Plants that bag cement, feed, fertiliser and sugar still stack many bags by hand, which is slow and hurts backs. A maker of packaging robots wants a four-axis palletizing arm that takes filled bags from a conveyor and lays them level on a pallet. It is sold to system builders and directly to plants, complete with its stand and bag gripper, and works inside a fence. About 300 a year are planned. It is a middle-priced machine: cost matters, but a stopped bagging line costs the buyer more.

It works two shifts a day in abrasive dust at 0 to 40 °C. Filled bags are soft, dusty and uneven, and must not tear or fall. The plant gives 400 V three-phase, dry air at 6 bar and a concrete floor. The control cabinet stands apart.

The maker has machining, gear cutting, sheet-metal, welding, painting and assembly shops. It buys castings, forgings, mouldings, profiles, heat treatment, electronics and drives from regular suppliers.

| Need | Target or limit |
|---|---|
| Bag | up to 50 kg, 110 to 160 mm thick |
| Load class at the tool face, gripper included | 100 kg |
| Reach, turning axis to tool axis | at least 2,800 mm |
| Turn about the upright axis | at least 320° |
| Pallet | 1,200 x 1,000 mm, centre 2.0 m from the turning axis |
| Bag layers | from 150 to 1,800 mm above the floor |
| Pace | 400 bags an hour, quarter turn each way |
| Power or air failure | the bag stays held |
| Runaway at full speed and load | mechanical stops at both ends of each of the three main axes |
| Floor taken by the stand | within 1,250 x 1,250 mm |
| Mass, complete, without cabinet | at most 2,000 kg |
| Moving the arm | fork truck, forks 140 x 50 mm |

# The design

**What the load does to the arm**

A 50 kg bag and a gripper strong enough for it put about 108 kg on the tool face. Of the gripper's 58 kg, the made pieces are 44.4, cylinders, valves and shock absorbers 10.3, and screws, nuts, pins and bearings about 3. That is 8% over the class, so I size drives and stops for 108 kg.

The worst holding case has the lower arm level. Everything beyond the elbow, about 384 kg, then hangs 1.26 m out: 384 x 9.81 x 1.26 = 4,750 N m. The arm's own weight brings this to about 5,810 N m.

**Where to put the weight**

| Choice | Taken | Rejected, and why |
|---|---|---|
| Keeping the bag level | two levelling rods and a triangle | a pitch motor at the wrist: a fifth servo, brake and cable, and a fault there tips the bag |
| Moving the forearm | crank on the shoulder axis, with a drive link | motor and reducer at the elbow: 73 kg x 9.81 x 1.26 m = 900 N m more on the shoulder |
| Holding the lower arm | drive with two tension springs | drive alone: 5,810 N m against 3,100 rated |
| Waist | motor beside a hollow reducer | motor on the axis: it blocks the way for the cables |
| Shutting the jaws | toggle past centre | cylinder directly on the lever: 1.9 kN against 4.3 kN needed |

The lower arm is 1,260 mm long, the forearm 1,350 mm, and the tool axis stands 270 mm beyond the wrist. The shoulder is 300 mm ahead of the waist and 1,590 mm above the floor, on a 900 mm pedestal. The controller keeps lower arm and crank 25° to 160° apart, so that the linkage cannot fold. Within that limit the reach is 3,150 mm.

For the lowest layer the lower arm leans 60° to 70° forward. For the highest it stands between 12° back and 25° forward. Both lie inside its range of 45° back to 90° forward.

**Four drives**

Each motor's continuous torque is taken through its gearing at 80%.

| Axis | Needed | Motor gives | Rated |
|---|---|---|---|
| Waist, 130:1 | 2,260 N m effective | 28 x 130 x 0.8 = 2,900 | 2,400 |
| Lower arm, 129:1 | 3,080 N m holding, with springs | 35 x 129 x 0.8 = 3,600 | 3,100 |
| Crank, 129:1 | 1,550 N m holding, with counterweight | 3,600 | 3,100 |
| Tool, 57:1 | about 11 N m, to turn 9 kg m² as fast as the waist | 9.5 x 57 x 0.8 = 430 | 360 |

The waist figure comes from the pace. At full reach the arm has an inertia of roughly 2,600 kg m². With 3,200 N m a quarter turn takes 2 x √(1.57 x 2,600 / 3,200) = 2.3 s. Two such turns in a 9 s cycle average 3,200 x √(4.5 / 9) = 2,260 N m.

The reducers are cycloidal, with their own main bearings. At the waist a 31-tooth pinion drives a 113-tooth gear of module 2.5, which puts the motor 180 mm off the axis and leaves an 80 mm bore for the lines.

**Springs and counterweight**

With the lower arm level each spring pulls 7.9 kN on a lever of 0.245 m, so the pair returns about 3,850 N m. Between 50° and 60° forward they pull less, and there the drive has most to hold, the 3,080 N m of the table. With the arm level the 14 mm wire bears 670 MPa. At 64° forward it bears 420 MPa, and frequent work beyond that angle makes the springs wearing parts. A guide rod inside each spring keeps its coils straight and holds it stretched while it is fitted. The counterweight on the crank balances part of the forearm's load.

**Stopping a runaway**

A waist overrun brings about 7.3 kJ. The turret's lug pushes a steel dog along a rail until a 48 x 4 mm tube folds: 140 kN x 55 mm = 7.7 kJ. The dog's 105 mm of travel lets the waist turn past half a turn either way. After a crash the tube is renewed. In a runaway the drive may push on with 6,500 N m, which over 55 mm at a radius of 280 mm adds 1.3 kJ. That makes 8.6 kJ. With a tenth more for the rough inertia the tube must take 9.5 kJ, and what a stronger one does to lug, dog, rail and blocks has to be worked out.

Pairs of 80 mm polyurethane buffers catch the lower arm at both ends of its range and the crank at its lower end. A pair at the lower arm takes an overrun's 2.2 kJ in 28 mm. If the drive pushes on there with 7,800 N m, at a radius of 222 mm, it adds 1.0 kJ, and whether the pair stands 3.2 kJ has to be worked out. The crank's upper end has only the controller. Rubber bumpers in the linkage catch it when jogged, not at full speed. It needs buffers on the turret there too, but smaller ones, as the lower arm swings through the middle and leaves 70 mm up to each spring. The linkage bumpers must stand full speed, for the crank meets them first on its way up with the lower arm upright, and on its way down with it level. Energy and room of both have to be worked out.

**Holding a soft bag**

Suction leaks on dusty woven bags, so twelve fingers carry the bag from below, and two press plates steady it from above. The plates travel from 186 to 96 mm over the fingers.

A bag swung at full speed prises a jaw open with about 233 N m. On the toggle's 54.8 mm lever that is 4.3 kN. The knee stands 4 mm past centre, so this force presses the piston onto its cap and the jaw stays shut without air.

**Pieces and how they are made**

At 300 a year patterns pay for the limbs, while hard tooling for small plates does not.

| Pieces | Material | Process |
|---|---|---|
| Turret, lower arm, forearm, crank, link, rods, triangle, wrist body, shoulder adapters | ductile iron | sand cast, machined |
| Base, counterweight | cast iron | sand cast, machined |
| Pedestal | S235 | sawn tube and laser-cut plate, welded; top faced afterwards |
| Shafts, pivot pins, waist gears | 42CrMo4 | turned, the jaw shafts sawn; bearing seats ground, gears hobbed |
| Stop dog, rail, blocks | 42CrMo4 | sawn and machined; dog and rail hardened |
| Covers, spacers, tool flange | C45 | turned |
| Shims | DC01 | laser cut |
| Gripper beams | 6063-T6 | sawn profile |
| Gripper plates, blocks, fingers | 6061-T6 | laser cut or sawn, drilled |
| Swing arms, toggle links, rockers | S235 | laser cut, reamed |

The castings have 1.5° of draft and 3 mm of stock on machined faces. The large limbs are cored hollow, with slots that also let the cores out. Motors, reducers, bearings, seals, springs, rod ends, buffers, cylinders and valves are bought.

**Pivots in dust**

Elbow and wrist run on pairs of 60 mm taper roller bearings. Link, rods and triangle run on pairs of 40 mm ones. Lip seals and bolted covers shut them, shims set the preload, and each pivot has a grease nipple.

**Ten lines through a turning waist**

Cables and hose are clamped behind the connector plate, lie in one free turn round the base, and climb the hollow waist. With at least 1.3 m free, half a turn twists them by 180 / 1.3 = 140° a metre. Wrist cables and hose run on inside the limbs, with slack at each joint. The encoder batteries sit behind a small lid that opens from outside.

**Assembly and service**

1. Weld the pedestal and machine its top.
2. Build stop, waist reducer and turret on the base, then bolt the base down.
3. Hang lower arm and crank between the turret's cheeks, and fit their drives from outside.
4. Add forearm, counterweight, wrist and levelling rods.
5. Hang the stretched springs.
6. Draw in the harness, then fit the gripper.

The shoulder's motors come off outward, the other two upward. Gauge pins through 8 mm holes set each driven joint's zero.

**Check against the brief**

| Target | Verdict |
|---|---|
| 50 kg bag, 110 to 160 mm thick | met; plates cover 96 to 186 mm; whether the fingers tear a bag as they are drawn out from under it is to be tested |
| 100 kg class | missed by 8%: the flange carries 108 kg; drives and stops are sized for it; the gripper must lose 8 kg: swing arms of aluminium save 3.8 of their 5.8 kg, but larger windows in the mount plate, which weighs 4.3 kg in all, give only part of the rest; where the remainder comes off, and the strength of all that is lightened, have to be worked out |
| Reach 2,800 mm | met, 3,150 mm |
| Turn 320° | met, 360° |
| Pallet and layers | met, the lower arm leans 12° back to 70° forward, within its 45° and 90°; the far bottom bags wear the springs, whose life at two shifts has to be worked out |
| 400 bags an hour, two shifts | to be tested, once the lower arm's effective torque is worked out with its acceleration: holding alone takes up to 3,080 of the 3,100 N m rated |
| Bag held without power or air | met by the toggle's geometry; to be proved with a swung bag |
| Stops at both ends of three axes | missed at the crank's upper end, wherever a linkage bumper is met first, and at the waist if its drive pushes on; the others are to be tested, once the crank's lower buffers are softened and the lower arm's are worked out against its drive |
| Stand within 1,250 mm | met, 1,130 mm over the feet |
| 2,000 kg | not shown yet; 1,940 kg by estimate: made pieces 1,590, motors and reducers 270, all else about 80; made pieces 4% heavy would use up the margin, so the first set must be weighed, and lightened if it is over |
| Forks 140 x 50 mm | met in size, openings 161 x 117 mm; the pockets' corners must first be cast sound |
| Dust, 0 to 40 °C | to be tested |
| Middle price | not costed |

Before release the model that follows still needs the crank's upper stop, softer lower buffers and linkage bumpers, the stronger waist tube, sound fork pockets and the lighter gripper.

Four weak spots remain, the pockets among them. A full-speed crash into the crank's buffers overloads its reducer, which must then be inspected. This stays open: softer buffers with more travel must bring the load within the reducer's limit, and their size has to be worked out. The stop rail may take a set, so it is checked whenever a tube is renewed. The first turret castings need ultrasound at their heavy junctions, and the upper outer corners of the base's fork pockets are poorly fed and need the same care. As the forks lift the arm there, the foundry must also feed or chill these corners.

design.py (build123d, millimetres) builds the pieces and their assembly, and ends with product, the parts list, where each made piece names the folder of its shop programs. Its other words: bodies: what moves as one, the first standing still; joins: how the copies of a body hold; joints: a tree, each at 0 in the pose drawn; stops: copies that meet at the end of a range; loops: pins that close a linkage; couples: gears, screws, belts and cables; followers: pushed along until they touch; springs: their two ends; cables: drawn only; order: each copy with the way it comes from, and how far; show: about six seconds of the product at work; stands: false if it is held, hung or bolted down; mounted: what a wall, door or bench holds; yearly: how many are made in a year; spec: the ratings, loads, sizes and flows of such a product; drives: what moves each axis; tools: tool points with their payload; tolerances: datums, sizes and fits that matter, by piece. Part 1 of 6:

FILE: design.py
"""Four-axis bag palletizer of the 100 kg class, with its pedestal and finger gripper.

The arm reaches toward -x. Each link is drawn about its own pivot, with y across the arm.
"""
import contextlib
import functools
import math
from collections import namedtuple

from build123d import *


# ---------------------------------------------------------------- skeleton
PEDESTAL_H = 900  # foot of the pedestal
SHOULDER_X, SHOULDER_Z = -300, 690
ARM_L, FOREARM_L, CRANK_L, HORN_L, REAR_L = 1260, 1350, 530, 600, 465
ARM_ANGLE, FOREARM_ANGLE, CRANK_ANGLE, HORN_ANGLE, REAR_ANGLE = 92, 28, 30, 151, 31
TOOL_X, TOOL_Z = -270, -168
BASE_TURN, GRIPPER_TURN = -5, -6

# ---------------------------------------------------------------- shop practice
DRAFT, STOCK, LEAD = 1.5, 3, 1  # of castings; machining stock; lead-in chamfer
PLAY, PRESS, BEARING_FIT = 0.06, 0.08, 0.03  # on a diameter: pilots, the pressed cable tube, m5 and N7 bearing seats
FLOAT = 1  # end play of a bearing's outer ring that slides in its seat
DOWEL, LARGE_DOWEL = (10, 20), (20, 60)  # ISO 2338
DIAMOND = (7, 14)  # diagonals of a pin's relieved head: beside a pilot or a round dowel it only clocks, and yields along the line between them
LARGE_PIN, LARGE_DIAMOND = (LARGE_DOWEL[0], 40), (14, 24)  # such a pin under the base, and its diagonals; the round dowel is longer and enters first
DIAMOND_PRESS = 0.03  # its s6 shank in a reamed hole
ZERO_D = 8  # two such holes across each driven joint line up at its zero, and take a spring-loaded gauge pin
HOLD_D = 6  # holes by which large pieces are screwed to the mill's table
CORD, GROOVE_W, GROOVE_DEPTH = 3, 4.2, 2.4  # O-rings and their grooves
SINK = 2.24  # head of an ISO 10642 screw, in diameters
# ISO 4762: pitch, head, key, clearance hole, counterbore
METRIC = {3: (0.5, 5.5, 2.5, 3.4, 6.5), 4: (0.7, 7, 3, 4.5, 8), 5: (0.8, 8.5, 4, 5.5, 10), 6: (1, 10, 5, 6.6, 11), 8: (1.25, 13, 6, 9, 15),
          10: (1.5, 16, 8, 11, 18), 12: (1.75, 18, 10, 13.5, 20), 16: (2, 24, 14, 17.5, 26), 20: (2.5, 30, 17, 22, 33)}

# ---------------------------------------------------------------- pedestal and base
PEDESTAL_W, TUBE, TUBE_WALL, TUBE_R, TOP_T, TOP_HOLE, RAIL_DROP = 1000, 150, 5, 12, 22, 400, 415
FOOT_W, FOOT_T, ANCHOR_PITCH, ANCHOR_D = 280, 20, 210, 22  # the feet are shimmed level and grouted
SLING_HOLE, SLING_HOLE_D = (418, -252), 26
HATCH_D, HATCH_T, HATCH_PCD = 460, 4, 430  # shuts the way to the turret's screws
BASE_R, BASE_FLAT, BASE_T, BASE_H, NECK_D, SOLE_D = 467, 445, 30, 215, 495, 780
BASE_SCREW_R, BASE_SCREW_ANGLES = 425, [half + way * a for half in (0, 180) for way in (-1, 1) for a in (27, 37, 47, 57)]
FORK_POCKET = [(218, 10), (BASE_FLAT - 1, 10), (BASE_FLAT - 6, 195, 24), (218, 195)]
FORK_WINDOW, FORK_POCKET_Y = [(262, 60, 12), (423, 60, 12), (421, 177, 12), (262, 177, 12)], 112
FORK_SILL, FORK_FOOT = (168, 248, 10), (76, 280, 12)  # the lip of each pocket's floor, and the foot by which its roof stands on the body
BASE_BODY, BASE_DUCT_X, BASE_DUCT_H, BASE_DUCT_TOP = (520, 380, 152), 200, 116, [(260, 151), (470, 126)]
BASE_FRONT_WALL = 20  # at the sole; the duct's hollow follows the rim
PANEL_Y, PANEL_Z, PANEL, PANEL_WINDOW = 420, 68, (380, 104, 4), (340, 72)  # connector plate on the far side
BASE_DOWEL_X, BASE_DOWEL_POSITION, BASE_ZERO_R = 420, 0.1, 250
# Two bars squeeze a rubber insert round the harness. They stand on the connector plate, and come out with it as far as the loop in the base allows.
CLAMP_X, CLAMP, CLAMP_EAR, CLAMP_INSERT, CLAMP_PITCH, CLAMP_POST_L, CABLE_GRIP = -75, (180, 32, 15), 25, (124, 44), (24, 20), 100, 0.4
# From the clamp the harness lies in one free turn round the base, and climbs the cable tube: 1.3 m or more, which half a turn of the waist twists by 140 degrees a metre at most.
LOOP, LOOP_Z = [(-150, 70), (-150, -150), (156, -150), (156, 156), (0, 156), (0, 0)], 45
# The waist's stop is a dog on a greased rail behind the neck. The turret's lug slides it either way, until it meets a steel tube 1 degree past half a turn
# from the base's front. An overrun at full speed, load and reach brings 7.3 kJ; the tube folds by up to 55 at about 140 kN, takes 7.7 kJ, and is then renewed.
DOG_Y, DOG_Z, DOG, DOG_TOP, DOG_RAIL_D, CRUSH_TUBE = 280, 235, (45, 60), 300, 40, (48, 4, 80)
# The counterweight swings over the whole stop, even with the crank deep in its buffers: only the dog's nose rises to the lug, inside its way.
DOG_BED_Z, DOG_NOSE_W, DOG_BACK_Z, DOG_ROOT_R = 202, 20, 265, 2
DOG_SPAN, STOP_BLOCK, STOP_BLOCK_Z, RAIL_SEAT = 310, (35, 70), (156, 257), 4  # the rail ties two blocks, which straddle a boss of the base
STOP_SCREW_Y, STOP_SCREW_Z, STOP_ROOM = 17, 174, (210, 295, 188)  # the boss is hollow from below: width, back and roof

# ---------------------------------------------------------------- waist drive, heights from the base's underside
WAIST_SPIGOT_D, WAIST_FLANGE_D, WAIST_CASE_D, WAIST_PCD = 383, 456, 400, 428
WAIST_FLANGE_Z, WAIST_CASE_Z, WAIST_BOTTOM_Z, TURRET_Z = 243, 270, 160, 277
WAIST_CARRIER_D, WAIST_CARRIER_PCD, WAIST_HUB_D, WAIST_HUB_PCD = 366, 334, 160, 140
GEAR_MODULE, PINION_TEETH, GEAR_TEETH, GEAR_Z, GEAR_W, GEAR_BORE, BACKLASH = 2.5, 31, 113, 294, 22, 112, 0.12
GEAR_ROOM_D, GEAR_ROOM_Z, CABLE_TUBE_D, CABLE_TUBE_BORE, LANE_R = 296, 322, 90, 80, 27
CABLE_TUBE_SEAT, CABLE_TUBE_Z = 94, (152, 351)  # the tube's O-ring passes this seat without touching it
WAIST_MOTOR_ANGLE, WAIST_BOSS_D, WAIST_BOSS_Z, WAIST_MOTOR_Z, WAIST_PILOT_D = -72, 150, 396, 421, 110
PINION_BEARING, PINION_BEARING_Z, PINION_SEAT_D, PINION_BORE_D = (50, 90, 20), 336, 50.015, 90.03  # 6210 on k6, in G7: it slides in and out with the motor

# ---------------------------------------------------------------- turret
DECK_Z, DECK_R, DECK_X, DECK_FRONT = (315, 345), 260, 5, -258
CHEEK_Y, CHEEK_R, CHEEK_POCKET, GROMMET_Y = (165, 250), 195, 45, 185
CHEEK = [(-258, 317, 25), (-49, 317), (-49, 560, 40), (-130, 675), (-400, 675), (-452, 572)]
CHEEK_POCKETS = [[(-352, 481, 8), (-291, 388, 5), (-291, 481, 8)],
                 [(-278, 486, 6), (-278, 372, 6), (-258, 349, 6), (-236, 349, 6), (-236, 495, 6)],
                 [(-223, 499, 6), (-223, 349, 6), (-183, 349, 6), (-183, 521, 6)],
                 [(-170, 528, 6), (-170, 349, 6), (-132, 349, 6), (-132, 566, 6)],
                 [(-119, 628, 5), (-119, 349, 6), (-65, 349, 6), (-65, 550, 20)]]
CHEEK_WINDOW = (-92, 420, 46, 60)  # x, z, width, height; a power plug passes with its split elbow taken off
CHEEK_FACE_Y = 248  # the faced ring under the adapter's rim
CHEEK_PORT_Y, CHEEK_PORT_ANGLE = 182, 152  # plugged threads for the eyes by which the turret is lifted; they are blind
CHEEK_LEADS = [(-86, 402, 14), (-84, 440, 8), (-102, 418, 14), (-102, 440, 8)]  # x, z, diameter
SPRING_LUG, SPRING_LUG_Y = [(-425, 820), (-235, 850), (-304, 953), (-399, 940)], 222
SPRING_LUG_R, SPRING_LUG_FACE = 56.5, 253  # level with the bracket's top and the motor's pad: the casting stands on these on the mill
BRACKET = [(45, 340), (116, 340), (116, 770, 200), (150, 920), (70, 978), (-70, 885, 150), (-190, 830), (-130, 650), (45, 650, 50)]
BRACKET_POCKETS = [[(60, 365, 8), (101, 365, 8), (101, 770, 8), (60, 770, 8)], [(-85, 668, 8), (45, 668, 8), (45, 770, 8), (-100, 770, 8)],
                   [(-105, 786, 8), (101, 786, 8), (112, 852, 8), (-55, 868, 8)]]
APRON = [(-255, 320), (-225, 330), (-310, 428), (-335, 422)]
NOSE, NOSE_Y = [(-252, 324), (-241, 338), (-300, 413), (-362, 413), (-400, 434, 10), (-430, 434, 5), (-430, 421, 5)], (136, 148)
NOSE_RIB = [(-252, 324), (-241, 338), (-318, 490), (-388, 490, 8), (-445, 429, 6)]  # the nose is open between its ribs, where the lower arm swings through
STOP_LUG, LUG_SPOT_Z = [(-291, 278, 4), (-200, 284), (-200, 340), (-291, 350)], 283
SKIRT_PAD, SKIRT_PAD_W, SKIRT_PAD_ANGLE = [(196, 279), (232, 279, 3), (236, 318), (196, 318)], 100, -107
GUSSET, GUSSET_T, GUSSET_COUNT = [(196, 279), (208, 279), (250, 313), (250, 318), (196, 318)], 14, 16
# Two buffers meet the lower arm's prongs 1 degree past level, and two its lugs 1.5 past its backward end. An overrun at full speed and load brings
# 2.2 kJ with the arm's fall; a pair takes that in 28 mm, or 7 degrees, at 16 MPa. The drive's peak torque presses them with 3.5 MPa.
ARM_RANGE, ARM_BUFFER, ARM_BUFFER_STUD, ARM_BUFFER_R, ARM_BUFFER_Y = (45, 180), (80, 80), (12, 20), 222, 88
ARM_STRIKERS = (252, 60)  # the angles of the radial faces that meet them, on lugs and prongs
RIDGE_Z, RIDGE_RIB, RIDGE_RIB_T = 492, [(-254, 412), (-300, 400), (-250, 340), (-195, 340)], 24  # a ridge from cheek to cheek carries the buffers and the harness
# Two more of these buffers stand on a sloping pad of the deck, and meet the sole of the crank's foot half a degree past the lower end of its range.
CRANK_RANGE, CRANK_OVERRUN = (-13, 112), 0.5
CRANK_BUFFER_X, CRANK_BUFFER_Y, CRANK_STOP = 28, 48, (86, 182)  # along the sole, and across it; the pad

# ---------------------------------------------------------------- shoulder drives, distances from the arm's middle plane
RV_FLANGE_D, RV_SPIGOT_D, RV_PCD, RV_CARRIER_D, RV_PILOT_D = 325, 284, 304, 245, 100  # size 320 cycloidal reducer
RV_OUTPUT_Y, RV_CASE_Y, RV_FLANGE_Y, RV_CARRIER_Y, RV_GEAR_Y = 110, (126, 228), (190, 215), 208, (210, 223)
RV_SCREW_R, RV_SCREW_Y, RV_SCREW_ANGLES = 100, 191, [third + a for third in (0, 120, 240) for a in (44, 60, 76)]
# Old grease leaves each reducer by the bore of its carrier, for a blind pocket in the link that it drives. O-rings seal that way, and a plug shuts its outlet in the hub's rim.
GREASE_POCKET, OUTLET_D, ARM_OUTLET_ANGLE, CRANK_OUTLET_ANGLE, CRANK_HUB_R = 26, 10, 100, 135, 124
ADAPTER_D, ADAPTER_Y, ADAPTER_CROWN_D, MOTOR_Y = 362, (251, 263), 262, 267
PRONG_Y, HUB_R, HUB_BEARING = 74, 178, (240, 300, 28)  # 61848 C3; its outer ring floats, so the two reducers alone set the axis

# ---------------------------------------------------------------- arms: rows of x along the link, half width, lowest and highest z
ARM_ROWS = [(0, 104, -168, 172), (60, 104, -156, 206), (130, 103, -118, 222), (240, 96, -62, 227), (400, 88, -42, 220), (570, 88, -36, 205),
            (740, 88, -34, 186), (900, 91, -35, 161), (1000, 120, -38, 139), (1076, 150, -42, 124), (1180, 151, -54, 102), (1260, 151, -70, 74)]
ARM_ROOM = [(120, 68, -108, 209), (240, 70, -49, 215), (400, 76, -30, 208), (570, 76, -24, 193), (740, 76, -22, 174), (900, 78, -23, 149), (1005, 104, -26, 126)]
ARM_EDGE, ARM_SLOTS, ARM_SLOT_W = 24, [(289, 95), (533, 180), (823, 185)], 56
ARM_GAP = [(-270, -270), (285, -270), (285, -20, 20), (140, 120, 20), (140, 270), (-270, 270)]
ARM_LUG = [(170, 0), (260, 0, 5), (260, 22, 8), (130, 110)]  # on each prong, along its striking face and behind it
ARM_NOTCH = [(150, 0), (300, 0), (300, 150), (100, 150), (100, 50)]  # both prongs are cut back to the hub, ahead of their striking faces
ARM_BUMPER_X, ARM_BUMPER_Y = 308, 48  # on the arm's back, where they meet the crank as the linkage folds to 24 degrees
ARM_TIE_X, FOREARM_TIE_X, TIE_H = 675, (-480, -765), 10  # where the harness is tied to the walls
ELBOW_HUB_Y, ELBOW_FORK_Y, ELBOW_Y, ELBOW_R, CROTCH_X, CROTCH_HOLE = 96, 100, 155, 79, 1020, (62, 84)
FOREARM_ROWS = [(-1350, 52, -53, 57), (-1230, 53, -52, 60), (-1150, 54, -48, 62), (-1090, 55, -38, 76), (-950, 58, -10, 109), (-690, 65, 36, 167),
                (-410, 73, 88, 232), (-300, 76, 107, 254), (-220, 78, 107, 270), (-150, 80, 86, 275), (-85, 82, 42, 277), (-20, 82, 8, 278), (66, 82, 13, 278),
                (140, 82, 49, 278), (200, 82, 69, 274), (250, 78, 72, 258), (310, 72, 66, 220), (375, 66, 38, 167), (450, 61, -4, 120), (530, 59, -32, 72)]
FOREARM_EDGE, FOREARM_WALL, FOREARM_ROOM = 20, 10, (-1275, 405)
FOREARM_SLOTS, FOREARM_SLOT_W = [(-1033, 115), (-740, 115), (-456, 115), (-150, 110)], 50
FOREARM_OUTLET = (-980, 170)  # where the harness comes out on top
CRANK_SOLE = (512, -131), (625, -126)
CRANK = [(-124, -124, 122), (208, -124, 300), (330, -100, 300), (470, -52, 40), (*CRANK_SOLE[0], 25), CRANK_SOLE[1], (625, -50, 8), (598, -35, 20), (584, 84, 60),
         (409, 86, 400), (230, 46, 120), (20, 124, 60), (-124, 124, 122)]
CRANK_ROOM = [(-108, -108, 104), (205, -110, 200), (440, -50), (440, 70), (230, 31, 120), (18, 108, 40), (-108, 108, 104)]
CRANK_GAP = [(415, -42, 10), (490, -42, 10), (515, -68, 10), (590, -68, 10), (610, -56), (700, -56), (700, 160), (250, 160)]
CRANK_Y, CRANK_ROOM_Y, CRANK_END, FORK_GAP_Y, FORK_Y, TAIL_GAP_X = 70, (-34, 56), 622, 37, 64, 425
LINK_STOP, LINK_STOP_ANGLE, LINK_STOP_PAD = (331, 49), 57, (48, 22)  # a bumper in the crank's fork meets the link as the linkage stretches to 162 degrees
WEIGHT = [(612, 150, 8), (640, -243, 14), (752, -234, 40), (862, -105, 600), (935, 35, 600), (992, 188, 42)]
WEIGHT_BRIDGE = [(619, -130, 4), (672, -130, 6), (672, -88, 4), (864, -88, 8), (900, -16, 8), (810, -46, 100), (619, -58, 4)]
WEIGHT_Y, WEIGHT_SCREW_X = (132, 190), 672
WEIGHT_SCREWS, WEIGHT_DOWELS = [(y, -106) for y in (-48, -16, 16, 48)], [(-52, -76), (52, -76)]
LINK = [(0, -52), (275, -150, 300), (985, -150, 300), (1260, -52), (1245, 48), (995, -18, 250), (265, -18, 250), (15, 48)]
LINK_POCKET = [(74, -64, 8), (278, -137, 280), (612, -137, 8), (612, -31, 8), (263, -31, 260), (86, 15, 8)]
LINK_HALF, LINK_WEB, LINK_Y = 24, 12, -6
ROD_HALF, ROD_H, ROD_WEB, ROD_GROOVE, ROD_RIB_X = 17, 42, 9, 22, 195
TRIANGLE = [(-554, 244), (-25, -96, 80), (412, 191), (382, 291), (-60, 180, 300), (-505, 342)]
TRIANGLE_POCKETS = [[(-484, 218, 8), (-98, -30, 8), (-52, 70, 8), (-110, 184, 8), (-448, 304, 8)], [(85, -2, 8), (278, 124, 4), (52, 124, 8)],
                    [(-20, 140, 8), (300, 140, 8), (322, 160, 8), (305, 258, 8), (-20, 176, 8)]]
TRIANGLE_HALF, TRIANGLE_WEB = 19, 8
TRIANGLE_RIB_W, TRIANGLE_RIB_Y = 36, 60  # on the far side, from the hub to the rear boss, whose rod pulls beside the plate

# ---------------------------------------------------------------- pivots
EYE_R, EYE_HALF, BOSS_R, BOSS_HALF, EYE_GAP = 55, 27, 57, 23, 2
HORN_Y = 89
UPPER_ROD_Y = HORN_Y + BOSS_HALF + EYE_GAP + EYE_HALF
TRIANGLE_Y = UPPER_ROD_Y + EYE_HALF + EYE_GAP + BOSS_HALF
REAR_STANDOFF = 40  # takes the rear rod past the far spring's anchor
REAR_ROD_Y = TRIANGLE_Y + BOSS_HALF + REAR_STANDOFF + EYE_GAP + EYE_HALF
PIN_D, PIN_FLANGE_D, PIN_FLANGE_T, PIN_PCD = 50, 110, 15, 82
COVER_T, EYE_PCD, ELBOW_PCD, WRIST_PCD, CAP_SCREWS = 12, 92, 136, 111, 6
EYE_BEARING, EYE_SEAL, EYE_SHOULDER = (40, 68, 19, 14.5), (50, 62, 5), 10  # 32008: bore, outside, width, outer ring
CAGE_D, CAGE_L = 46, 4  # abutment sizes of the 32008: what meets a cone's small face is no wider for this length, and so clears the cage
MAIN_BEARING, MAIN_SEAL, SPACER_L = (60, 95, 23, 17.5), (75, 95, 10), 24  # 32012
MAIN_SEAT_D, SHAFT_PLATE_D, SHAFT_PLATE_T, SHAFT_PLATE_PCD = 64, 67, 8, 40
SHIM = 0.5  # under the flange of each cover, whose spigot presses on a cup; picked from 0.3 to 0.7, and a thinner one raises the preload
HUB_SPREAD = 32  # between the triangle's bearings, which carry the tilt of both rods

# ---------------------------------------------------------------- balance springs
SPRING_ANCHOR, SPRING_STUD, SPRING_Y = (-349, 930), (1112, 32), 200  # on the turret; on the lower arm
SPRING_D, SPRING_WIRE, SPRING_COILS, SPRING_START = 84, 14, 47, 82
# Each pulls 1.7 kN with the arm upright (140 MPa, with Wahl's factor), 4.9 kN at 64 degrees forward (420) and 7.9 kN with the arm level (670).
SPRING_FREE, SPRING_RATE, SPRING_TENSION = 672, 27, 800
ROD_END_D, ROD_END_W, BALL_W, BALL_D, BALL_BORE, ROD_END_THREAD, ROD_END_L = 60, 22, 31, 43, 25, 24, 94  # ISO 12240-4, size 25
ROD_END_NUT = (ROD_END_THREAD, 36, 12)  # ISO 4035: thread, flats, height
PLUG_D, PLUG_PITCH, PLUG_Z, ANCHOR_PIN_D = 62, 15, (46, 134), 32
# The guide rod reaches through the tube to the upper rod end, which stretches the spring against it as it is screwed in on the bench.
# The spring then stands 1.5 short of its shortest span, and one turn of it on its rod ends takes the load off both pins or puts it on.
GUIDE_ROD, GUIDE_TUBE, GUIDE_SEAT = (20, 668), (30, 4, 610), 30
GUIDE_BUSH, GUIDE_BUSH_PITCH = (23, 25), 100  # ISO 3547 wrapped bush
SPRING_FLANGE_D, SPRING_FLANGE_T, SPRING_PCD, STUD_FLANGE_D, STUD_PCD = 90, 12, 66, 106, 86

# ---------------------------------------------------------------- wrist
WRIST_HUB_Y, WRIST_FORK_Y, WRIST_Y, WRIST_R, BOWL_R = 60, 64, 115, 64, 112
WRIST_SIDE = [(-400, -117), (-136, -117, 60), (24, -52), (-32, 51), (-205, -43, 80), (-400, -43)]
HORN = [(-572, 262), (-372, -62), (-60, -40), (-30, 24), (-492, 335)]
HORN_WINDOW = [(-525, 307, 34), (-305, -48), (-64, -48)]
HORN_POCKET = [(-531, 218, 8), (-372, -39), (-150, -39), (-72, 38), (-458, 297, 8)]
HORN_HALF, HORN_WEB, WRIST_GAP_X = 18, 11, -150
WRIST_BIGHT_X, WRIST_BIGHT_Z = (-74, -106), (-72, 0)  # hose and gripper cable hang down and climb again between the prongs
WRIST_MOTOR_Z, WRIST_ROOM_Z, WRIST_SEAT_Z, WRIST_OUTPUT_Z = -52, -72, -119, -150
RV4_FLANGE_D, RV4_FLANGE_T, RV4_SPIGOT_D, RV4_PCD, RV4_CARRIER_D, RV4_OUTPUT_PCD = 192, 15, 160, 177, 130, 90  # size 40 cycloidal reducer
FLANGE_D, FLANGE_BORE, FLANGE_PCD = 160, 63, 125

# ---------------------------------------------------------------- servo motors
Motor = namedtuple("Motor", "square length flange spigot pcd screw shaft shaft_l key end_screw cap_d cap_l flutes")
MAIN_MOTOR = Motor(176, 172, 18, 114.3, 200, 12, 35, 38, (10, 8, 25), 8, 122, 62, 4)
SHOULDER_MOTOR = MAIN_MOTOR._replace(length=225, cap_d=84, flutes=0)
WRIST_MOTOR = Motor(130, 145, 12, 110, 145, 8, 22, 28, (6, 6, 16), 6, 90, 40, 8)
MOTOR_SEAL = (15, 7)  # a lip seal in the spigot keeps the gears' grease out of each motor: its outside over its bore, and its width
MOTOR_O_RING, POWER_PLUG, SMALL_PLUG = 118, (40, 98, 66), (24, 40, 48)  # plugs: diameter, height, tail

# ---------------------------------------------------------------- gripper, heights from the tool flange
MOUNT, RISER, RISER_SCREW_X = (264, 400, 20), (250, 40, 35), 100
BEAM, BEAM_Y, BEAM_TOP, BEAM_BOTTOM = (824, 40, 80), 180, -55, -135
T_SLOT = [(4.1, -1), (4.1, 4.3), (10, 4.3), (10, 6.5), (4.5, 12.2)]  # half of an 8 mm slot: across, deep
END_PLATE, END_PLATE_X, CROSS_BAR, PRESS_X = (90, 400, 15), 367, (60, 400, 10), 163
END_PLATE_PITCH, BEAM_CAP_T, BEAM_HOLLOW = 60, 4, [(-17, -6), (0, -14), (17, -6), (17, 6), (0, 14), (-17, 6)]
JAW_X, JAW_Z, JAW_SHAFT_D, SWING_Y, SWING_T = 267, -173, 25, 203, 15
SWING_NOSE, SWING_SLIT, SWING_SCREW, SWING_KEY = -46, 2, (-23, 26), (8, 7, 14)  # each swing arm is keyed, and clamped by a screw across its slit
BLOCK, BLOCK_FOOT, BLOCK_SCREW_X, JAW_BEARING = (60, 36), (98, 15), 39, (25, 47, 12)  # 6005
BAR_AT, BAR_TILT, BAR, BAR_SCREW_Z = (22, -162), 8, (15, 600, 120), 36
FINGER_COUNT, FINGER_T, FINGER_W, FINGER_TIP = 6, 20, 26, (-178, -316)
# Each jaw is shut by a toggle: a link from its lever, and a rocker. The cylinder draws their knee 4 past centre, and its piston meets the rear cap.
# Bag and jaw, swung at full speed and reach, prise with 233 N m. That is 4.3 kN along the toggle, which presses the piston on its cap with 0.5 kN, air or no air.
LEVER_L, TOGGLE_L, TOGGLE_ANGLE, ROCKER_L, OVER_CENTRE = 60, 70, 114, 70, 7  # the lever points outward; the stroke opens the jaw by 55 degrees
LEVER_HUB, LEVER_END, LEVER_THROAT, JAW_KEY = (45, 44, 65), 72, 33, (8, 7, 63)  # 233 N m press on the key with 113 MPa
CLEVIS_PIN_D, CLEVIS_W, CLEVIS_GAP, CLEVIS_THROAT, TOGGLE_W, TOGGLE_T = 12, 32, 16, 48, 24, 15
ROCKER_W, ROCKER_T, ROCKER_THROAT, ROCKER_PIN, BUSH_WALL = 50, 20, 45, (12, 40), 1
END_LOCK = (26, 24)  # on the side of the rear cap; it bears no load, and only keeps a vented knee from being shaken back over centre
CYLINDER_D, CYLINDER_ANGLE, CYLINDER_SPAN, TRUNNION_AT, TRUNNION_D, TRUNNION_Y, JAW_STROKE = 70, 34, (65, 215), 100, 16, (40, 55), 60
PRESS_BODY, PRESS_STROKE, PRESS_PLATE, PRESS_Z = (48, 112, 117), 90, (60, 540, 8), -281  # the plates are up, 186 over the fingers, and come down to 96
PRESS_ROD_D, PRESS_GUIDE_Y, PRESS_GUIDE_TOP = 16, 39, 35
BUFFER_AT, BUFFER_TILT, BUFFER_BLOCK, BUFFER_SCREW_X = (352, -115), 16, (60, 25, 20), 15
BUFFER_D, BUFFER_SPAN, BUFFER_TIP, BUFFER_STROKE = 14, (-24, 94), -40, 10
BUFFER_NUT = (BUFFER_D, 19, 5)
VALVE_X, VALVE = -290, (70, 35, 20)
REGULATOR_X, REGULATOR, REGULATOR_SCREW_X = -220, (50, 30, 20), 19
HOSE_D, LEAD_D, CLIP_ARM, CLIP_T = 10, 7, 13, 2  # the gripper's hose and cable
DISTRIBUTOR_X, DISTRIBUTOR, DISTRIBUTOR_SCREW_X = -40, (110, 30, 20), 48


# ================================================================ geometry helpers
X, Y, Z = Vector(1, 0, 0), Vector(0, 1, 0), Vector(0, 0, 1)
SLOPE = math.tan(math.radians(DRAFT))
LIMB_LEAN = 1.3 * SLOPE
SIDES = (-1, 1)


def polar(r, angle):
    return r * math.cos(math.radians(angle)), r * math.sin(math.radians(angle))


def on_side(point, y=0):
    """A point (x, z) of the side view, at y."""
    return Vector(point[0], y, point[1])


def side_plane(y):
    return Plane((0, y, 0), X, -Y)


def facing(at, up):
    """A place whose z points along up."""
    return Plane(at, Y if abs(Vector(up).X) > 0.9 else X - Vector(up) * Vector(up).X, up).location


def circle_of(at, up, pcd, angles, start=0):
    """Points on a screw circle: a number of even steps, or a list of angles."""
    angles = [360 * k / angles for k in range(angles)] if isinstance(angles, int) else angles
    return [(facing(at, up) * Pos(*polar(pcd / 2, start + a))).position for a in angles]


def oblong(width, height, r=0, u=0, v=0):
    return [(u + a * width / 2, v + b * height / 2, r) for a, b in ((-1, -1), (1, -1), (1, 1), (-1, 1))]


def outline(corners):
    """A face through corners (u, v) or (u, v, radius)."""
    if sum(a[0] * b[1] - b[0] * a[1] for a, b in zip(corners, [*corners[1:], corners[0]])) < 0:
        corners = corners[::-1]
    points, bends = [Vector(*c[:2]) for c in corners], []
    for before, at, after, corner in zip([points[-1], *points], points, [*points[1:], points[0]], corners):
        if corner[2:] and corner[2]:
            a, b, r = (before - at).normalized(), (after - at).normalized(), corner[2]
            half = math.radians(a.get_angle(b)) / 2
            bends.append([at + a * (r / math.tan(half)), at + (a + b).normalized() * (r / math.sin(half) - r), at + b * (r / math.tan(half))])
        else:
            bends.append([at])
    edges = []
    for bend, following in zip(bends, [*bends[1:], bends[0]]):
        if len(bend) == 3:
            edges.append(Edge.make_three_point_arc(*bend))
        if (bend[-1] - following[0]).length > 1e-6:
            edges.append(Edge.make_line(bend[-1], following[0]))
    return Face(Wire(edges))


def prism(corners, low, high, plane=Plane.XY, taper=0):
    face, way = plane.offset(low) * outline(corners), plane.z_dir * (high - low)
    return Solid.extrude_taper(face, way, taper) if taper else Solid.extrude(face, way)


def across(corners, y0, y1):
    """An outline of the side view, drawn straight from y0 to y1."""
    return prism(corners, -y1, -y0, Plane.XZ)


def turned(profile, place=Location()):
    """A profile of (radius, z) corners, revolved about the z of its place."""
    return Solid.revolve(Plane.XZ * outline(profile), 360, Axis.Z).move(place)


def stepped(start, outside, inside=(), chamfer=0.8):
    """The profile of a turned piece, from its diameters, each with the z where it ends. Outer corners get a lead-in."""
    def stairs(steps):
        points = []
        for (d, z), (before, at) in zip(steps, [(None, start), *steps]):
            slight = before is not None and abs(d - before) < 0.5
            if slight and d > before:
                points[-1] = (before / 2, at - 2)
            points += [(d / 2, at + 2 * (slight and d < before)), (d / 2, z)]
        return points
    points = [Vector(p) for p in stairs(outside) + stairs(inside or [(0, outside[-1][1])])[::-1]]
    profile = []
    for k, (before, at, after) in enumerate(zip([points[-1], *points], points, [*points[1:], points[0]])):
        a, b = before - at, after - at
        size, drilled = min(chamfer, 0.4 * a.length, 0.4 * b.length), k >= 2 * len(outside) and at.X < 10
        profile += [at + a.normalized() * size, at + b.normalized() * size] if not drilled and b.normalized().cross(a.normalized()).Z > 0.9 else [at]
    return [(p.X, p.Y) for p in profile]


def ring(outside, inside, z0, z1):
    return turned([(inside / 2, z0), (outside / 2, z0), (outside / 2, z1), (inside / 2, z1)])


def face_groove(bore, z, way):
    """For an O-ring of that bore in a face at z; way points into the metal."""
    return ring(bore + 2 * CORD, bore + 2 * (CORD - GROOVE_W), z, z + way * GROOVE_DEPTH)


def hexagon(flats):
    return [polar(flats / math.sqrt(3), 60 * k) for k in range(6)]


def round_bar(d, at, along, length):
    return Solid.make_cylinder(d / 2, length, Plane(facing(at, along)))


def drafted(corners, y0, y1, edge=0):
    """An outline of the side view at y0 that narrows by the draft toward y1, where its edge is rounded."""
    way = math.copysign(1, y1 - y0)
    with BuildPart() as part:
        extrude(outline([(c[0], -way * c[1], *c[2:]) for c in corners]), abs(y1 - y0), taper=DRAFT)
        if edge:
            fillet(part.faces().sort_by(Axis.Z)[-1].edges(), edge)
    return facing(Y * y0, Y * way) * part.part


def slab(corners, half, edge, y=0):
    """A cast plate with draft both ways from its parting at y."""
    return drafted(corners, y, y - half, edge).fuse(drafted(corners, y, y + half, edge))


def boss(point, r, y0, y1, parting=0, edge=3):
    """A cast boss across the arm, with draft from the parting."""
    ridge = [(r, parting)] if y0 < parting < y1 else []
    return turned([(0, y0), (r - abs(y0 - parting) * SLOPE, y0, edge), *ridge, (r - abs(y1 - parting) * SLOPE, y1, edge), (0, y1)], facing(on_side(point), Y))


def slopes_of(rows):
    """Slopes with which curves pass through the rows and never overshoot them."""
    rates = [[(v - u) / (b[0] - a[0]) for u, v in zip(a, b)] for a, b in zip(rows, rows[1:])]
    return [rates[0], *([2 * p * q / (p + q) if p * q > 0 else 0 for p, q in zip(a, b)] for a, b in zip(rates, rates[1:])), rates[-1]]


def row_at(rows, x):
    slopes = slopes_of(rows)
    k = max(i for i in range(len(rows) - 1) if rows[i][0] <= x)
    h = rows[k + 1][0] - rows[k][0]
    t = (x - rows[k][0]) / h
    return [(1 + 2 * t) * (1 - t) ** 2 * a + t * (1 - t) ** 2 * h * p + t * t * (3 - 2 * t) * b + t * t * (t - 1) * h * q
            for a, b, p, q in zip(rows[k], rows[k + 1], slopes[k], slopes[k + 1])]


def on_limb(rows, x, way, y=0):
    """A point just off a limb's top (way 1) or bottom (way -1), and the way out of the metal there."""
    z, following = (row_at(rows, at)[3 if way > 0 else 2] for at in (x, x + 1))
    out = Vector(way * (z - following), math.copysign(LIMB_LEAN, y) if y else 0, way).normalized()
    return Vector(x, y, z - way * LIMB_LEAN * abs(y)) + out * 0.05, out


def section(x, half, low, high, r):
    """Poles of the flats and corners of a box section, whose top and bottom lean away from the parting at y = 0."""
    lean, pull = LIMB_LEAN, 0.45 * r
    side = [(0, low), (half - r, low + lean * (half - r)), (half - pull, low + lean * (half - pull)), (half, low + lean * half + pull), (half, low + lean * half + r)]
    side += [(y, low + high - z) for y, z in side[::-1]]
    return [[Vector(x, way * y, z) for y, z in side[a:b]] for way in SIDES for a, b in ((0, 2), (1, 5), (4, 6), (5, 9), (8, 10))]


def limb(rows, edge, wall=0, span=None):
    """A cast limb, lofted smoothly from row to row. With a wall: the room inside it, over that span."""
    if wall:
        pairs = [(row_at(rows, x), row_at(rows, x + 1)) for x in (span[0], *(row[0] for row in rows if span[0] < row[0] < span[1]), span[1])]
        rows = [(a[0], *(a[i] + way * wall * math.hypot(1, b[i] - a[i]) for i, way in ((1, -1), (2, 1), (3, -1)))) for a, b in pairs]
    slopes, faces = slopes_of(rows), []
    for a, b, p, q in zip(rows, rows[1:], slopes, slopes[1:]):
        third = (b[0] - a[0]) / 3
        guides = a, [v + third * s for v, s in zip(a, p)], [v - third * s for v, s in zip(b, q)], b
        faces += [Face.make_bezier_surface(list(strip)) for strip in zip(*(section(*row, edge - wall) for row in guides))]
    ends = [Face(Wire([Edge.make_bezier(*poles) for poles in section(*row, edge - wall)])) for row in (rows[0], rows[-1])]
    return Solid(Shell(faces + ends))


def slot(x, length, width, z0, z1):
    with BuildPart() as part:
        with BuildSketch(Plane((x, 0, z0))):
            SlotOverall(length, width)
        extrude(amount=z1 - z0)
    return part.part


# ================================================================ machined features
# Each stands at a point of a finished face, and up points out of the metal. The programs are written from the same lists.
Pad = namedtuple("Pad", "at up d high inner", defaults=(STOCK + 1, 0))  # a round face; inner: what is already open
Land = namedtuple("Land", "at up length width high", defaults=(STOCK + 1,))  # an oblong face
Rebate = namedtuple("Rebate", "at up d inner high")  # a ring-shaped face, with the walls beside it
Seat = namedtuple("Seat", "at up d depth cored lead", defaults=(0, LEAD))  # a bore; cored: the hole that is there before
Drilled = namedtuple("Drilled", "at up d depth head_d head_depth", defaults=(0, 0))
Sunk = namedtuple("Sunk", "at up size depth")  # for an ISO 10642 screw
Reamed = namedtuple("Reamed", "at up d depth")
Tapped = namedtuple("Tapped", "at up d depth pitch", defaults=(0,))
Keyseat = namedtuple("Keyseat", "at up length width depth turn", defaults=(0,))
Slit = namedtuple("Slit", "at up length width across")  # sawn square to up, from its closed end toward -x


def pitch_of(hole):
    return hole.pitch or METRIC[hole.d][0]


def pilot_of(hole):
    """Diameter and depth of the hole that is drilled before the tap or reamer."""
    if isinstance(hole, Reamed):
        return hole.d - 0.3, hole.depth
    return round(hole.d - pitch_of(hole) + 0.01, 1), hole.depth + 3 * pitch_of(hole)


def screw_hole(at, up, size, depth, sunk=0):
    return Drilled(at, up, METRIC[size][3], depth, METRIC[size][4] if sunk else 0, sunk)


def removed_by(cut):
    place = facing(cut.at, cut.up)
    if isinstance(cut, Land):
        return place * prism(oblong(cut.length, cut.width, 10), 0, cut.high)
    if isinstance(cut, Keyseat):
        return place * Rot(0, 0, cut.turn) * slot(0, cut.length, cut.width, -cut.depth, 1)
    if isinstance(cut, Rebate):
        return place * ring(cut.d, cut.inner, 0, cut.high)
    if isinstance(cut, Slit):
        return place * prism(oblong(cut.length, cut.across, u=-cut.length / 2), -cut.width / 2, cut.width / 2)
    if isinstance(cut, Sunk):
        r, head = METRIC[cut.size][3] / 2, SINK * cut.size / 2
        return turned([(0, 0), (head, 0), (r, r - head), (r, -cut.depth), (0, -cut.depth)], place)
    r = cut.d / 2
    if isinstance(cut, Pad):
        return round_bar(cut.d, cut.at, cut.up, cut.high)
    if isinstance(cut, Seat):
        mouth = [(r + cut.lead, 0), (r, -cut.lead)] if cut.lead else [(r, 0)]
        return turned([(0, 0), *mouth, (r, -cut.depth), (0, -cut.depth)], place)
    if isinstance(cut, Drilled):
        mouth = [(cut.head_d / 2, 0), (cut.head_d / 2, -cut.head_depth), (r, -cut.head_depth)] if cut.head_d > cut.d else [(r, 0)]
        return turned([(0, 0), *mouth, (r, -cut.depth), (0, -cut.depth)], place)
    if isinstance(cut, Reamed):
        return round_bar(cut.d, cut.at, -cut.up, cut.depth)
    d, depth = pilot_of(cut)
    return turned([(0, 0), (r, 0), (r, -cut.depth), (d / 2, -cut.depth), (d / 2, -depth), (0, -depth)], place)


def hold_holes(points, half, depth):
    """Holding holes across a link, drilled from both sides."""
    return [Drilled(on_side(p, way * half), Y * way, HOLD_D, depth) for p in points for way in SIDES]


def grease_way(at, up, depth):
    """The thread of a flush nipple, and the way behind it"""
    return [Tapped(at, up, 6, 8), Drilled(at, up, 4, depth)]


def dowel_hole(place, point, up):
    """Takes half of a dowel, at that point of a place; up is 1 or -1 along the place's z."""
    return Reamed((place * Pos(point)).position, Plane(place).z_dir * up, DOWEL[0], DOWEL[1] / 2 + 0.5)


def machine(cuts):
    """Cuts the features from the part that is being built: faces, then bores, then holes."""
    for kinds in ((Pad, Land, Rebate), (Seat, Keyseat, Slit), (Drilled, Sunk, Reamed, Tapped)):
        if tools := [removed_by(cut) for cut in cuts if isinstance(cut, kinds)]:
            add(tools, mode=Mode.SUBTRACT)


# ================================================================ places of the links
TAIL = polar(CRANK_L, CRANK_ANGLE - FOREARM_ANGLE)
HORN_TIP, REAR_TIP = polar(HORN_L, HORN_ANGLE), polar(REAR_L, REAR_ANGLE)
SHOULDER = (SHOULDER_X, SHOULDER_Z)
BRACKET_TIP = (SHOULDER_X + REAR_TIP[0], SHOULDER_Z + REAR_TIP[1])
WAIST_MOTOR = Vector(*polar(GEAR_MODULE * (PINION_TEETH + GEAR_TEETH) / 2, WAIST_MOTOR_ANGLE))

AT_TURRET = Pos(0, 0, PEDESTAL_H)
AT_FLOOR = Rot(0, 0, BASE_TURN)
AT_BASE = AT_TURRET * AT_FLOOR
AT_SHOULDER = AT_TURRET * Pos(on_side(SHOULDER))
AT_ARM = AT_SHOULDER * Rot(0, -ARM_ANGLE, 0)
AT_CRANK = AT_SHOULDER * Rot(0, -CRANK_ANGLE, 0)
AT_ELBOW = AT_SHOULDER * Pos(on_side(polar(ARM_L, ARM_ANGLE)))
AT_FOREARM = AT_ELBOW * Rot(0, -FOREARM_ANGLE, 0)
AT_WRIST = AT_ELBOW * Pos(on_side(polar(-FOREARM_L, FOREARM_ANGLE)))
AT_LINK = AT_SHOULDER * Pos(on_side(polar(CRANK_L, CRANK_ANGLE), LINK_Y)) * Rot(0, -ARM_ANGLE, 0)
AT_TRIANGLE = AT_ELBOW * Pos(0, TRIANGLE_Y, 0)
AT_REAR_ROD = AT_TURRET * Pos(on_side(BRACKET_TIP, REAR_ROD_Y)) * Rot(0, -ARM_ANGLE, 0)
AT_UPPER_ROD = AT_WRIST * Pos(on_side(HORN_TIP, UPPER_ROD_Y)) * Rot(0, -FOREARM_ANGLE, 0)
AT_TOOL_AXIS = AT_WRIST * Pos(TOOL_X, 0, 0)
AT_GRIPPER = AT_TOOL_AXIS * Pos(0, 0, TOOL_Z) * Rot(0, 0, GRIPPER_TURN)


# ================================================================ the ten lines through the waist
SOCKETS, INLET_X = (-117, -55), -3
POWER_X, SIGNAL_X = SOCKETS
Lead = namedtuple("Lead", "d u v column row angle height")  # its pole on the connector plate, its hole in the clamp, its lane in the cable tube, and how high it climbs
LEADS = {"wrist power": Lead(10, POWER_X - 8, 8, -2, 1, -160, 480), "near power": Lead(14, POWER_X + 8, 8, -1, 1, -125, 440),
         "far power": Lead(14, POWER_X - 8, -8, -2, -1, 115, 440), "waist power": Lead(14, POWER_X + 8, -8, 0, 1, -90, 425),
         "wrist signal": Lead(8, SIGNAL_X - 10, -10, -1, -1, 175, 480), "waist signal": Lead(8, SIGNAL_X - 10, 10, 1, 1, -50, 450),
         "gripper": Lead(LEAD_D, SIGNAL_X, 0, 0, -1, 148, 470), "far signal": Lead(8, SIGNAL_X + 10, -10, 1, -1, 75, 465),
         "near signal": Lead(8, SIGNAL_X + 10, 10, 2, 1, -10, 465), "air": Lead(HOSE_D, INLET_X, 0, 2, -1, 35, 500)}
CLAMP_HOLES = {name: Vector(lead.column * CLAMP_PITCH[0], lead.row * CLAMP_PITCH[1] / 2) for name, lead in LEADS.items()}
HARNESS = (44, 10)  # four of them go on along the arms, side by side


# ================================================================ castings
EYE_CORE, PIN_CORE = EYE_SEAL[1] - 2 * STOCK, PIN_D - 2 * STOCK


def eye_cuts(point, way, y=0, spread=0, faced=2 * EYE_R + 10):
    """An eye for a seal and two taper roller bearings, with its cover on the side that way points to."""
    mouth, back, up = on_side(point, y + way * (EYE_HALF + spread)), on_side(point, y - way * EYE_HALF), Y * way
    return [Pad(mouth, up, faced), Pad(back, -up, faced), Seat(mouth, up, EYE_BEARING[1] - BEARING_FIT, 2 * EYE_HALF + spread - EYE_SHOULDER, EYE_CORE),
            Seat(back + up * EYE_SHOULDER, up, EYE_SEAL[1], EYE_SHOULDER - 0.8, EYE_CORE, 0), Seat(back, -up, EYE_SEAL[1] + 1, 1, EYE_CORE, 0),
            *[Tapped(p, up, 6, 14) for p in circle_of(mouth, up, EYE_PCD, 4, 75)]]


def pin_cuts(point, way, y, depth, faced=2 * BOSS_R + 6, high=STOCK + 1):
    """The seat of a flanged pin whose flange lies at y, facing that way."""
    at, up = on_side(point, y), Y * way
    return [Pad(at, up, faced, high), Seat(at, up, PIN_D, depth, PIN_CORE), *[Tapped(p, up, 8, 17) for p in circle_of(at, up, PIN_PCD, 6, 30)]]


def boss_cuts(point, way, y, standoff=0):
    """A boss about y that carries a rod on a flanged pin."""
    back = on_side(point, y - way * (BOSS_HALF + standoff))
    return [*pin_cuts(point, way, y + way * BOSS_HALF, 2 * BOSS_HALF + standoff - 0.8), Pad(back, Y * -way, 2 * BOSS_R + 6), Seat(back, Y * -way, PIN_D + 1, 1, PIN_CORE, 0)]


def pin_boss(point, y, standoff=0):
    return boss(point, BOSS_R, y - BOSS_HALF - STOCK, y + BOSS_HALF + standoff + STOCK, y)


def eye_boss(point, y=0, spread=0):
    return boss(point, EYE_R, y - EYE_HALF - STOCK, y + EYE_HALF + spread + STOCK)


# ---------------------------------------------------------------- base
BASE_SCREWS = circle_of((0, 0, BASE_T - 2), Z, 2 * BASE_SCREW_R, BASE_SCREW_ANGLES)
PANEL_SCREWS, EARTH_POINT = [(x, z) for x in range(-177, 178, 118) for z in (-44, 44)], Vector(-150, 370, BASE_DUCT_H)
BASE_CUTS = [Pad(Vector(), -Z, 2 * BASE_R + 6, inner=SOLE_D),
             Pad(Vector(0, 0, BASE_H), Z, NECK_D + 40, inner=WAIST_SPIGOT_D - 20),
             Seat(Vector(0, 0, BASE_H), Z, WAIST_SPIGOT_D, 42, WAIST_SPIGOT_D - 2 * STOCK),
             *[Tapped(p, Z, 12, 26) for p in circle_of((0, 0, BASE_H), Z, WAIST_PCD, 16)],
             *[Drilled(p + Z * 3, Z, METRIC[16][3], BASE_T + 1, 32, 3) for p in BASE_SCREWS],
             Land(Vector(0, DOG_Y - 20, BASE_H), Z, DOG_SPAN + 30, STOP_BLOCK[1] + 60),
             Land(Vector(0, DOG_Y + 9, DOG_BED_Z), Z, DOG_SPAN + 30, DOG[1] + 20, BASE_H + 1 - DOG_BED_Z),
             *[Land(Vector(way * (DOG_SPAN / 2 + 10), DOG_Y, STOP_BLOCK_Z[0]), Z, 20, STOP_BLOCK[1] + 24, BASE_H + 1 - STOP_BLOCK_Z[0]) for way in SIDES]]
BASE_HOLDS = [Drilled(Vector(a * 315, b * 170, BASE_T), Z, HOLD_D, BASE_T) for a in SIDES for b in SIDES]
BASE_DOWELS = [X * way * BASE_DOWEL_X for way in SIDES]

BASE_JIG_CUTS = [*[Tapped(Vector(x, PANEL_Y, PANEL_Z + z), Y, 6, 13) for x, z in PANEL_SCREWS], Tapped(EARTH_POINT, -Z, 6, 11),
                 *[Tapped(Vector(x, DOG_Y + y, STOP_SCREW_Z), X * math.copysign(1, x), 16, 36) for x, y, _ in oblong(DOG_SPAN, 2 * STOP_SCREW_Y)],
                 *[Reamed(p, -Z, LARGE_DOWEL[0], LARGE_DOWEL[1] - TOP_T + 2) for p in BASE_DOWELS], Reamed(Vector(0, -BASE_ZERO_R, BASE_H), Z, ZERO_D, 16)]


@functools.cache
def base_skin():
    length, width, height = BASE_BODY
    with BuildPart() as rim:
        with BuildSketch(Plane.XY.offset(-STOCK)):
            Circle(BASE_R)
            Rectangle(2 * BASE_FLAT, 3 * BASE_R, mode=Mode.INTERSECT)
        extrude(amount=BASE_H, taper=DRAFT)
        split(bisect_by=side_plane(PANEL_Y))
    with BuildPart() as duct:
        roof = [(-y, z) for y, z in BASE_DUCT_TOP[::-1]] + BASE_DUCT_TOP
        add(prism(oblong(2 * BASE_DUCT_X, 2 * BASE_R + 40), 0, BASE_H, taper=DRAFT))
        add(prism([(roof[0][0], 0), *roof, (roof[-1][0], 0)], -BASE_R, BASE_R, Plane.YZ), mode=Mode.INTERSECT)
        fillet([e for e in duct.edges() if e.center().Z > 120 and abs(e.center().X) > 100], 14)
        add(prism(oblong(2 * BASE_R + 20, 2 * BASE_R + 20), -STOCK, BASE_T))
    with BuildPart() as base:
        add(prism(oblong(length, width, 40), 0, height + 1, taper=DRAFT))
        fillet(base.faces().sort_by(Axis.Z)[-1].edges(), 12)
        add(duct.part & rim.part)
        add(turned([(0, 0), (NECK_D / 2 + 4, 0), (NECK_D / 2 - 2, BASE_H + STOCK), (0, BASE_H + STOCK)]))
        add(prism(oblong(68, 40, 6, v=5 - NECK_D / 2), height - 10, BASE_H + STOCK, taper=DRAFT))  # pad for the zero hole
        add(prism(oblong(DOG_SPAN + 2 * STOCK + 4, 2 * STOP_BLOCK[1], 3, v=DOG_Y - STOP_BLOCK[1] / 2 + 2), height - 14, BASE_H + STOCK, taper=DRAFT))  # boss of the stop
        pocket = across(FORK_POCKET, -2 * FORK_POCKET_Y, 2 * FORK_POCKET_Y) & prism(oblong(2 * BASE_R, 2 * FORK_POCKET_Y), 0, BASE_H, taper=DRAFT)
        inner, floor, _ = FORK_WINDOW[0]
        sill = prism(oblong(*FORK_SILL[:2], 10, inner + FORK_SILL[0] / 2), floor - FORK_SILL[2], floor)
        foot = prism(oblong(*FORK_FOOT[:2], 8, length / 2 - 18 - FORK_FOOT[0] / 2), height, height + FORK_FOOT[2], taper=DRAFT)
        add([Rot(0, 0, half) * solid for half in (0, 180) for solid in (pocket, sill, foot)])
    return base.part


def base_room(past=1):
    """The hollow under the base, open through the neck and toward the connector plate"""
    width, back, roof = STOP_ROOM
    with BuildPart() as room:
        add(prism(oblong(width, back, 12, v=back / 2), BASE_DUCT_H, roof))
        add(ring(NECK_D + 4, 0, 0, roof), mode=Mode.SUBTRACT)
        add(turned([(0, -STOCK - past), (SOLE_D / 2 - past / 10, -STOCK - past), (SOLE_D / 2, -STOCK), (SOLE_D / 2 - 4, 7), (232, 7), (228, 174, 12), (WAIST_SPIGOT_D / 2 - STOCK, 174), (WAIST_SPIGOT_D / 2 - STOCK, BASE_H + STOCK),
                    (WAIST_SPIGOT_D / 2 - STOCK - past / 10, BASE_H + STOCK + past), (0, BASE_H + STOCK + past)]))
        with BuildSketch(Plane.XY.offset(-STOCK)) as duct:
            add(outline(oblong(2 * BASE_DUCT_X - 32, 2 * BASE_R, 30, v=PANEL_Y - 18 - BASE_R)))
            Circle(BASE_R - BASE_FRONT_WALL, mode=Mode.INTERSECT)
            fillet(duct.vertices().sort_by(Axis.Y)[:2], 30)
        extrude(amount=BASE_DUCT_H + STOCK)
        add(across(oblong(*PANEL_WINDOW, 12, v=PANEL_Z), PANEL_Y - 30, PANEL_Y + 1))
    return room.part


def fork_windows():
    window = across(FORK_WINDOW, -FORK_POCKET_Y - 1, FORK_POCKET_Y + 1)
    return [window, Rot(0, 0, 180) * window]


def make_base():
    with BuildPart() as base:
        add(base_skin())
        add([base_room(), *fork_windows()], mode=Mode.SUBTRACT)
        machine(BASE_CUTS + BASE_HOLDS + BASE_JIG_CUTS)
    return base.part


# ---------------------------------------------------------------- waist stop; z runs along the rail
DOG_SOLE = DOG_BED_Z + 0.2 - DOG_Z  # it slides on the base, and keeps the dog upright
DOG_CUTS = [Seat(Z * DOG[0], Z, DOG_RAIL_D, DOG[0] + 0.5), Land(Vector(DOG_NOSE_W, DOG_BACK_Z - DOG_Z, DOG[0] / 2), Y, DOG[1], DOG[0] + 24, DOG_TOP + 1 - DOG_BACK_Z)]
RAIL_FIT_D, DOG_RAIL_L = DOG_RAIL_D - 0.1, DOG_SPAN + 2 * RAIL_SEAT
DOG_RAIL_ENDS = [Tapped(Z * way * (DOG_RAIL_L / 2), Z * way, 20, 34) for way in SIDES]
STOP_BLOCK_CUTS = [Seat(Vector(), -Z, DOG_RAIL_D, RAIL_SEAT), screw_hole(Z * STOP_BLOCK[0], Z, 20, STOP_BLOCK[0] + 1, 20),
                   *[screw_hole(Vector(way * STOP_SCREW_Y, STOP_SCREW_Z - DOG_Z, STOP_BLOCK[0]), Z, 16, STOP_BLOCK[0] + 1, 17) for way in SIDES]]
DOG_TRAVEL = DOG_SPAN - 2 * CRUSH_TUBE[2] - DOG[0]


def make_stop_dog():
    top = DOG_TOP - DOG_Z
    with BuildPart() as dog:
        extrude(outline(oblong(DOG[1], top - DOG_SOLE, v=(top + DOG_SOLE) / 2)), DOG[0])
        machine(DOG_CUTS)
        fillet(dog.edges().sort_by_distance((DOG_NOSE_W - DOG[1] / 2, DOG_BACK_Z - DOG_Z, DOG[0] / 2))[0], DOG_ROOT_R)  # root of the nose
    return dog.part


def make_stop_rail():
    with BuildPart() as rail:
        Cylinder(RAIL_FIT_D / 2, DOG_RAIL_L)
        machine(DOG_RAIL_ENDS)
    return rail.part


def make_stop_block():
    low, high = STOP_BLOCK_Z
    return flat_piece(oblong(STOP_BLOCK[1], high - low, v=(low + high) / 2 - DOG_Z), STOP_BLOCK[0], STOP_BLOCK_CUTS)


def make_crush_tube():
    d, wall, length = CRUSH_TUBE
    with BuildPart() as tube:
        with BuildSketch():
            Circle(d / 2)
            Circle(d / 2 - wall, mode=Mode.SUBTRACT)
        extrude(amount=length)
    return tube.part


# ---------------------------------------------------------------- turret
TURRET_SCREW_ANGLES = [WAIST_MOTOR_ANGLE + 18 + 36 * k for k in range(10)]
WAIST_DOWEL = Vector(*polar(WAIST_CARRIER_PCD / 2, WAIST_MOTOR_ANGLE + 180), TURRET_Z)
BUFFER_SEATS = [Pos(on_side(SHOULDER)) * Rot(0, -(end + way + face), 0) * facing((ARM_BUFFER_R, 0, way * ARM_BUFFER[1]), Z * -way) for way, end, face in zip(SIDES, ARM_RANGE, ARM_STRIKERS)]
ON_SOLE = Pos(on_side(CRANK_SOLE[0])) * Rot(0, -(Vector(CRANK_SOLE[1]) - Vector(CRANK_SOLE[0])).get_angle(X), 0)
CRANK_SEAT = Pos(on_side(SHOULDER)) * Rot(0, CRANK_OVERRUN - CRANK_RANGE[0], 0) * ON_SOLE * Pos(CRANK_BUFFER_X, 0, -ARM_BUFFER[1])
ARM_BUFFERS = [[Tapped(seat.position + Y * way * y, Plane(seat).z_dir, ARM_BUFFER_STUD[0], ARM_BUFFER_STUD[1] + 2) for way in SIDES]
               for seat, y in zip([*BUFFER_SEATS, CRANK_SEAT], (ARM_BUFFER_Y, ARM_BUFFER_Y, CRANK_BUFFER_Y))]
TURRET_TIE = Tapped(Vector(SHOULDER_X - 5, 0, RIDGE_Z), Z, 6, 14)
TURRET_ZERO = Reamed(Vector(-BASE_ZERO_R, 0, LUG_SPOT_Z), -Z, ZERO_D, 16)  # in the lug, over the base's hole at the waist's zero
ARM_ZERO, CRANK_ZERO = (209, -14), (380, 0)  # on the lower arm when it is upright, and on the crank when it is level
LUG_HOLE = (SHOULDER_X - ARM_ZERO[1], SHOULDER_Z + ARM_ZERO[0])
BRACKET_FACE, BRACKET_BACK, PINION_CORE = on_side(BRACKET_TIP, TRIANGLE_Y - BOSS_HALF), on_side(BRACKET_TIP, TRIANGLE_Y + BOSS_HALF + REAR_STANDOFF), 78
WAIST_NIPPLE = Vector(110, 40, DECK_Z[1])
CHEEK_PORTS = [Tapped(on_side(SHOULDER) + on_side(polar(CHEEK_R, CHEEK_PORT_ANGLE), way * CHEEK_PORT_Y), on_side(polar(1, CHEEK_PORT_ANGLE)), 14, 22, 1.5) for way in SIDES]


def cheek_cuts(way):
    face, floor, lug, up = on_side(SHOULDER, way * CHEEK_FACE_Y), on_side(SHOULDER, way * RV_FLANGE_Y[0]), on_side(SPRING_ANCHOR, way * SPRING_LUG_FACE), Y * way
    return [Seat(face, up, RV_FLANGE_D + 1, CHEEK_FACE_Y - RV_FLANGE_Y[0], RV_FLANGE_D - 2 * STOCK), Pad(face, up, ADAPTER_D + 6, inner=RV_FLANGE_D - 2 * STOCK - 1),
            Pad(floor, up, RV_FLANGE_D - 2 * STOCK - 1, inner=RV_SPIGOT_D - 2 * STOCK),
            Seat(floor, up, RV_SPIGOT_D, RV_FLANGE_Y[0] - CHEEK_Y[0] + 3, RV_SPIGOT_D - 2 * STOCK),
            *[Tapped(p, up, 12, 32) for p in circle_of(floor, up, RV_PCD, 16)],
            Pad(lug, up, 2 * SPRING_LUG_R + 6), Seat(lug, up, ANCHOR_PIN_D, SPRING_LUG_FACE - SPRING_LUG_Y + 1),
            *[Tapped(p, up, 6, 14) for p in circle_of(lug, up, SPRING_PCD, 6)]]
